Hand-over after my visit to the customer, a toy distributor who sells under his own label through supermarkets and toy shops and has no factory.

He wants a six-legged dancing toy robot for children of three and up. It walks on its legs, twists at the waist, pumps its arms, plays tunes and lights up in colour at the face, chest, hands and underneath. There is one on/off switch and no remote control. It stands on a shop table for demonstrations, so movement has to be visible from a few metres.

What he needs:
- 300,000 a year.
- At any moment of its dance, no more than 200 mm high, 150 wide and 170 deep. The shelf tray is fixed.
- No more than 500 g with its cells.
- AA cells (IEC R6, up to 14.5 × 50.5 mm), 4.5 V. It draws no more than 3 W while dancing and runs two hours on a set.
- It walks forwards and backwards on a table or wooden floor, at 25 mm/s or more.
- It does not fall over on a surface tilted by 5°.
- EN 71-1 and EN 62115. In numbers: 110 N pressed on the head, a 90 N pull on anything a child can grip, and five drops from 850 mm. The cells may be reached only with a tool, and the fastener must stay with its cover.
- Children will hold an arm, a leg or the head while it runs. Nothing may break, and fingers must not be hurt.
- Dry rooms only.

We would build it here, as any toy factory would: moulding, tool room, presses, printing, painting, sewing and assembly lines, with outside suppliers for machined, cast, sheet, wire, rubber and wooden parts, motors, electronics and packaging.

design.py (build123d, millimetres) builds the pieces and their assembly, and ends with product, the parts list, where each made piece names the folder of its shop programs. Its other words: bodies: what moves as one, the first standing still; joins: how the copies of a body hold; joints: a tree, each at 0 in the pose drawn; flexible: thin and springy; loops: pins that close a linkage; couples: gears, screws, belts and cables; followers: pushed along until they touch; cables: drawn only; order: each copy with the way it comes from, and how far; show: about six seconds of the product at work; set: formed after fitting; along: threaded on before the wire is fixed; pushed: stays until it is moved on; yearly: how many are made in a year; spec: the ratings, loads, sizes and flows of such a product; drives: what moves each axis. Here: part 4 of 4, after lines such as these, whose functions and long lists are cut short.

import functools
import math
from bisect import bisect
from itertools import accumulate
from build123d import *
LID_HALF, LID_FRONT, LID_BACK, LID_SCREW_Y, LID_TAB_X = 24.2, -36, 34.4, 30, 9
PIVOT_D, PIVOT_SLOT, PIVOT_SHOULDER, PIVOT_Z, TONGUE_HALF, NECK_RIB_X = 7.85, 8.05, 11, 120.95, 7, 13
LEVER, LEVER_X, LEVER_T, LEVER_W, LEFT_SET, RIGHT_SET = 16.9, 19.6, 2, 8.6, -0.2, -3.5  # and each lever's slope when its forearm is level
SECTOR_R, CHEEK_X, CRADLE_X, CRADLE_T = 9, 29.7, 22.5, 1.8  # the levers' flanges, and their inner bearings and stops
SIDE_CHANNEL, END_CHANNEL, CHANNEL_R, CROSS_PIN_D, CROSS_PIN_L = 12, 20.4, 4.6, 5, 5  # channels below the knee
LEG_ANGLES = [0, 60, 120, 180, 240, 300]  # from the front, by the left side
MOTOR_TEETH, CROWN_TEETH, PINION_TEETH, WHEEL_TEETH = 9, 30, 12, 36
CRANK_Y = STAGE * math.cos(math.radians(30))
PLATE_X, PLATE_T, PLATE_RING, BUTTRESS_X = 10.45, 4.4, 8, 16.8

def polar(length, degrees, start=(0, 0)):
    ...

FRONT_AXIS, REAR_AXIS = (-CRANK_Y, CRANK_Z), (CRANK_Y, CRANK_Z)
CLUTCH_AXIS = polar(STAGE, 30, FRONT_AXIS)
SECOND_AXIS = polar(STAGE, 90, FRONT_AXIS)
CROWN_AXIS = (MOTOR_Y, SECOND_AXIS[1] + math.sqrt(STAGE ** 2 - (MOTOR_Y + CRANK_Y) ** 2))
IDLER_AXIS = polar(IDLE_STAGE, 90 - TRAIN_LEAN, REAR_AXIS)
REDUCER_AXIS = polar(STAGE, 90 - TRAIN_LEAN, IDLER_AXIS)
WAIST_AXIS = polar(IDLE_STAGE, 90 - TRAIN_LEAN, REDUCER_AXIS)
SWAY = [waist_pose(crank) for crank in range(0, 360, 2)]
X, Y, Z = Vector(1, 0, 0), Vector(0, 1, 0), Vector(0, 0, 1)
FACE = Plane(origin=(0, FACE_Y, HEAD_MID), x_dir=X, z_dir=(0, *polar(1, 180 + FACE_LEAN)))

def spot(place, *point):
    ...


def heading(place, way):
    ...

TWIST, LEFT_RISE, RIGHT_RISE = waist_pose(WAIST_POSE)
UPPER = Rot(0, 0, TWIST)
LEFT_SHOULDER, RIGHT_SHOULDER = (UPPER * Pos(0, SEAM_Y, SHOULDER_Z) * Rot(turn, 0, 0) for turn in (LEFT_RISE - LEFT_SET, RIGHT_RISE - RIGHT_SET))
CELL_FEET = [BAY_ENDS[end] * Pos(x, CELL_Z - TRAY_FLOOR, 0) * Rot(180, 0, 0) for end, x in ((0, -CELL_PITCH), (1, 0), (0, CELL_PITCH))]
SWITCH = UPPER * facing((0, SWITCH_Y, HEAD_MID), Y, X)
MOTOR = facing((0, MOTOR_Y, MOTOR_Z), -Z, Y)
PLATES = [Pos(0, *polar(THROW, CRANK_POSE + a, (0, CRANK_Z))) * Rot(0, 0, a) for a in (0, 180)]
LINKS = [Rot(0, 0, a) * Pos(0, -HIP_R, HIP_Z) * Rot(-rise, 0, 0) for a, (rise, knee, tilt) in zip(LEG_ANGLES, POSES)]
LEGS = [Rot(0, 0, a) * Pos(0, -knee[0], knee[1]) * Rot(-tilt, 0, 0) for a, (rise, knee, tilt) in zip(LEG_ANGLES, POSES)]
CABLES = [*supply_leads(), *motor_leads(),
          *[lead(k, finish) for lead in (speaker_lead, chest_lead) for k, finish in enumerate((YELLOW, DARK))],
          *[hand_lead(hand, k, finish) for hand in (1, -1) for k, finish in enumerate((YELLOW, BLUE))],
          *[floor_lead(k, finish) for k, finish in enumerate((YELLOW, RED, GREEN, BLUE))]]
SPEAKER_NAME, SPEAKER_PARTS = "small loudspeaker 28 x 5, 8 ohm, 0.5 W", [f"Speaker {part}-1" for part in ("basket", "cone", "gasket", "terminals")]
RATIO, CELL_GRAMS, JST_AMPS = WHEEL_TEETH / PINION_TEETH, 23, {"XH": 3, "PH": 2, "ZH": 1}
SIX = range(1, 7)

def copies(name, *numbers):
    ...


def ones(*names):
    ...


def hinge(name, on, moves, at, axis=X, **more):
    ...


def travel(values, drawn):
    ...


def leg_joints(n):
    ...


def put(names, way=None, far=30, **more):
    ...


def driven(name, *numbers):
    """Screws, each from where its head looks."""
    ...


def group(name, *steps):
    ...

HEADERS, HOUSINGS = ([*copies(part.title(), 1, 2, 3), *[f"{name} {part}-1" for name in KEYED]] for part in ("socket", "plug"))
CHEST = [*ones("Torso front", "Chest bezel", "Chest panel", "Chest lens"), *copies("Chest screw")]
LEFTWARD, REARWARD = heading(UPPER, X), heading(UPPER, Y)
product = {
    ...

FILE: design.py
    "joints": [
        hinge("leg crank", "chassis", "front crank", (0, *FRONT_AXIS)),
        hinge("rear crank", "chassis", "rear crank", (0, *REAR_AXIS)),
        hinge("clutch", "chassis", "clutch", (0, *CLUTCH_AXIS)),
        hinge("second gear", "chassis", "second gear", (0, *SECOND_AXIS)),
        hinge("crown", "chassis", "crown", (0, *CROWN_AXIS)),
        hinge("rotor", "chassis", "rotor", MOTOR.position, Z),
        hinge("idler", "chassis", "idler", (0, *IDLER_AXIS)),
        hinge("reducer", "chassis", "reducer", (0, *REDUCER_AXIS)),
        hinge("waist crank", "chassis", "waist crank", (0, *WAIST_AXIS)),
        *[hinge(f"plate {n}", "front crank", f"plate {n}", spot(PLATES[n - 1], PLATE_X + PLATE_T / 2, y, 0)) for n, y in ((1, -CRANK_Y), (2, CRANK_Y))],
        *[joint for n in SIX for joint in leg_joints(n)],
        hinge("waist", "chassis", "torso", (0, 0, PIVOT_Z + 1), Z, range=travel([s[0] for s in SWAY], TWIST)),
        hinge("left shoulder", "torso", "left arm", spot(LEFT_SHOULDER, CHEEK_X + 3, 0, 0), LEFTWARD, range=travel([s[1] for s in SWAY], LEFT_RISE)),
        hinge("right shoulder", "torso", "right arm", spot(RIGHT_SHOULDER, -CHEEK_X - 3, 0, 0), LEFTWARD, range=travel([s[2] for s in SWAY], RIGHT_RISE)),
        {"name": "switch", "type": "slide", "on": "torso", "moves": "switch lever", "at": spot(SWITCH, 0, 0, 8), "axis": LEFTWARD, "range": [0, 4]},
    ],
    "couples": [
        {"follows": "clutch", "drive": "leg crank", "ratio": -RATIO, "between": ["Clutch pinion-1", "Crank gear-1"]},
        {"follows": "rear crank", "drive": "clutch", "ratio": -1 / RATIO, "between": ["Crank gear-2", "Clutch pinion-1"]},
        {"follows": "second gear", "drive": "clutch", "ratio": -RATIO, "between": ["Compound gear-1", "Clutch wheel-1"]},
        {"follows": "crown", "drive": "second gear", "ratio": -RATIO, "between": ["Crown gear-1", "Compound gear-1"]},
        {"follows": "rotor", "drive": "crown", "ratio": -CROWN_TEETH / MOTOR_TEETH, "between": ["Motor pinion-1", "Crown gear-1"]},
        {"follows": "idler", "drive": "rear crank", "ratio": -1, "between": ["Compound gear-2", "Crank gear-2"]},
        {"follows": "reducer", "drive": "idler", "ratio": -1 / RATIO, "between": ["Compound gear-3", "Compound gear-2"]},
        {"follows": "waist crank", "drive": "reducer", "ratio": -1, "between": ["Waist clutch wheel-1", "Compound gear-3"]},
    ],
    "loops": [
        *[{"between": [f"plate {n}", "rear crank"], "at": spot(PLATES[n - 1], PLATE_X + PLATE_T / 2, y, 0), "axis": X} for n, y in ((1, CRANK_Y), (2, -CRANK_Y))],
        *[{"type": "slot", "between": [f"leg {n}", f"plate {2 - n % 2}"], "at": spot(leg, 0, 0, -(SIDE_CHANNEL if a % 180 else END_CHANNEL)), "axis": heading(leg, Y), "along": heading(leg, X)}
          for n, a, leg in zip(SIX, LEG_ANGLES, LEGS)],
        {"type": "slot", "between": ["waist crank", "left arm"], "at": spot(LEFT_SHOULDER, LEVER_X, *polar(LEVER, LEFT_SET)), "axis": Z, "along": X},
    ],
    "followers": [{"joint": "right shoulder", "between": ["Right shoulder lever-1", "Waist crank-2"], "pushed": True}],  # the pin drives the slot both ways
    "drives": [{"joint": "leg crank", "by": ["Motor-1", "Motor shaft-1"], "rated": 0.045, "peak": 0.107, "speed": 565}],
    "cables": CABLES,
    # Lamps, motor and loudspeaker come with their leads and plugs, which pass every opening on their way. Only the hand leads go through the shoulders as
    # crimped contacts, which then latch into their plugs. All are plugged in while the left head shell is off. Laying the leads is not listed
    "order": [
        group("motor", put(ones("Motor", "Motor shaft")), put("Motor pinion-1", -Z, 8)),
        *[group(f"shaft {n}", put(f"Eccentric-{2 * n}"), put(f"Crank shaft-{n}", X, 8)) for n in (1, 2)],
        group("waist shaft", put("Waist crank-2"), put("Waist shaft-1", X, 8)),
        # The right plate holds both cranks in step while the gears go in. At their free length both clutch springs leave their washers on pin and sleeve.
        group("drive", put("Gearbox right-1"), put(copies("Gear pin", 1, 2, 3, 4, 5), X), put("Linkage plate-2", -X), put("@shaft 1", -X), put("@shaft 2", -X), put(copies("Crank gear", 1, 2), X),
              put("Compound gear-2", X), put("Compound gear-3", X), put("Clutch hub-1", X), put("Waist clutch wheel-1", X), put("Clutch pinion-1", X), put("Clutch wheel-1", X), put("Compound gear-1", X),
              put("@motor", X), put("Chest lamp-1", X), put("Crown gear-1", X), put(ones("Clutch spring", "Waist clutch spring"), X), put(ones("Clutch washer", "Waist clutch shim"), X),
              put("Gearbox left-1", X), *driven("Gearbox screw"), put("Linkage plate-1", X), put(copies("Eccentric", 1, 3), X, 8),
              put("Side yoke-1", -Z), put("Side yoke-2", -Z), *driven("Yoke screw")),
        *[group(f"core {n}", put(f"Leg core-{n}"), put(f"Foot-{n}", heading(leg, -Z), 8)) for n, leg in zip(SIX, LEGS)],
        *[group(f"link {n}", put(f"Hip link-{n}"), put(f"Hip pin-{n}", heading(link, X), 16)) for n, link in zip(SIX, LINKS)],
        group("floor lamp", put("Floor lens-1"), put("Floor lamp board-1", Z), *driven("Board screw")),
        *[group(f"{hand.lower()} arm", put(f"{hand} outer arm-1"), put(f"Hand lamp-{n}", inward, 16), put(f"Hand-{n}", inward), put(f"{hand} inner arm-1", inward), *driven("Arm screw", n),
                put(f"{hand} shoulder lever-1", inward, 8), *driven("Shoulder screw", n)) for n, hand, inward in ((1, "Left", -LEFTWARD), (2, "Right", LEFTWARD))],
        group("chest", put("Torso front-1"), put("Chest lens-1", -REARWARD), put("Chest bezel-1", -REARWARD), put("Chest panel-1", -REARWARD), *driven("Chest screw")),
        group("pack", put("Back pack-1"), put(SPEAKER_PARTS, -REARWARD)),
        group("back", put("Torso rear-1"), put("@pack", REARWARD), *driven("Pack screw")),
        *[group(name, put(contact), put(f"Contact spring-{n}", heading(CELL_FEET[n - 1], Z), 5)) for name, contact, n in (("front link", "Link contact-1", 1), ("rear link", "Link contact-2", 2), ("minus end", "End contact-1", 3))],
        group("tray", put("Battery tray-1"), put("@front link", Z, 20), put("@rear link", Z, 20), put("@minus end", Z, 20), put("End contact-2", Z, 20)),
        group("board", put("Main board-1"), put(HEADERS, REARWARD, 4)),
        group("face", put("Visor-1"), put("Face diffuser-1", heading(UPPER * Location(FACE), -Z), 6)),
        *[group(f"{hand} shell", put(f"Head {hand}-1"), put(f"Ear ring-{n}", outward), put(f"Ear cap-{n}", outward), *driven("Ear screw", n)) for n, hand, outward in ((1, "left", LEFTWARD), (2, "right", -LEFTWARD))],
        group("open head", put("@right shell"), put("@face", LEFTWARD, 45), put("@board", LEFTWARD, 32), put(ones("Switch", "Switch lever"), LEFTWARD, 10), put("@tray", LEFTWARD, 32), *driven("Tray screw")),
        put("Lower chassis-1"), put("@floor lamp", -Z, 20), *driven("Lens screw"), put("@drive", Z, 45),
        *[put(f"@core {n}", heading(leg, X), 14) for n, leg in zip(SIX, LEGS)],
        *[put(f"@link {n}", Z, 15) for n in SIX],
        *[put(f"Knee pin-{n}", heading(leg, X), 16) for n, leg in zip(SIX, LEGS)],
        put("Upper chassis-1", Z, 70), *driven("Chassis screw"),
        *[put(f"Leg shell-{n}", heading(leg, -Y), 20) for n, leg in zip(SIX, LEGS)], *driven("Leg screw"),
        put("Waist disc-1", Z, 62), put("Waist retainer-1", Z, 52), *driven("Waist screw"), put("@waist shaft", -X, 26), put("Waist crank-1", X, 8),
        # Each arm slides along its cradle on to its crank pin.
        put("@chest", -REARWARD, 50), put("@left arm", path=[X * 6.5, REARWARD * 9, Z * 50], aside=dict.fromkeys(CHEST, -REARWARD)),
        put("@right arm", path=[-X * 6.5, REARWARD * 9, Z * 50]), put("@back", REARWARD, 45), *driven("Torso screw"),
        put("@open head", path=[LEFTWARD * -2.6, Z * 25]), *[put(plug, path=[REARWARD * 9, LEFTWARD * 70]) for plug in HOUSINGS], put("@left shell", LEFTWARD, 45), *driven("Head screw"), *driven("Neck screw"),
        put(copies("Cell", 1, 2, 3), Z, 30), put("Lid screw keeper-1", Z, 15),
        put("Battery lid-1", heading(UPPER, (0, *polar(1, 25))), 30, turn={"at": spot(UPPER, 0, LID_FRONT, 164.5), "axis": LEFTWARD, "angle": 25}), *driven("Lid screw"),
    ],
    "show": [{"move": {"switch": 4}, "seconds": 0.4}, {"light": True, "seconds": 0.2}, {"move": {"leg crank": -1080}, "seconds": 2.8, "steady": True}, {"move": {"leg crank": 0}, "seconds": 2.8, "steady": True}],
    # The footprint changes through the stride, from 119 to 133 wide and from 130 to 150 deep.
    "spec": {"size": [127, 135, 178], "grams": 380 + 3 * CELL_GRAMS, "volts": 4.5, "watts": 3, "run_hours": 2},
}
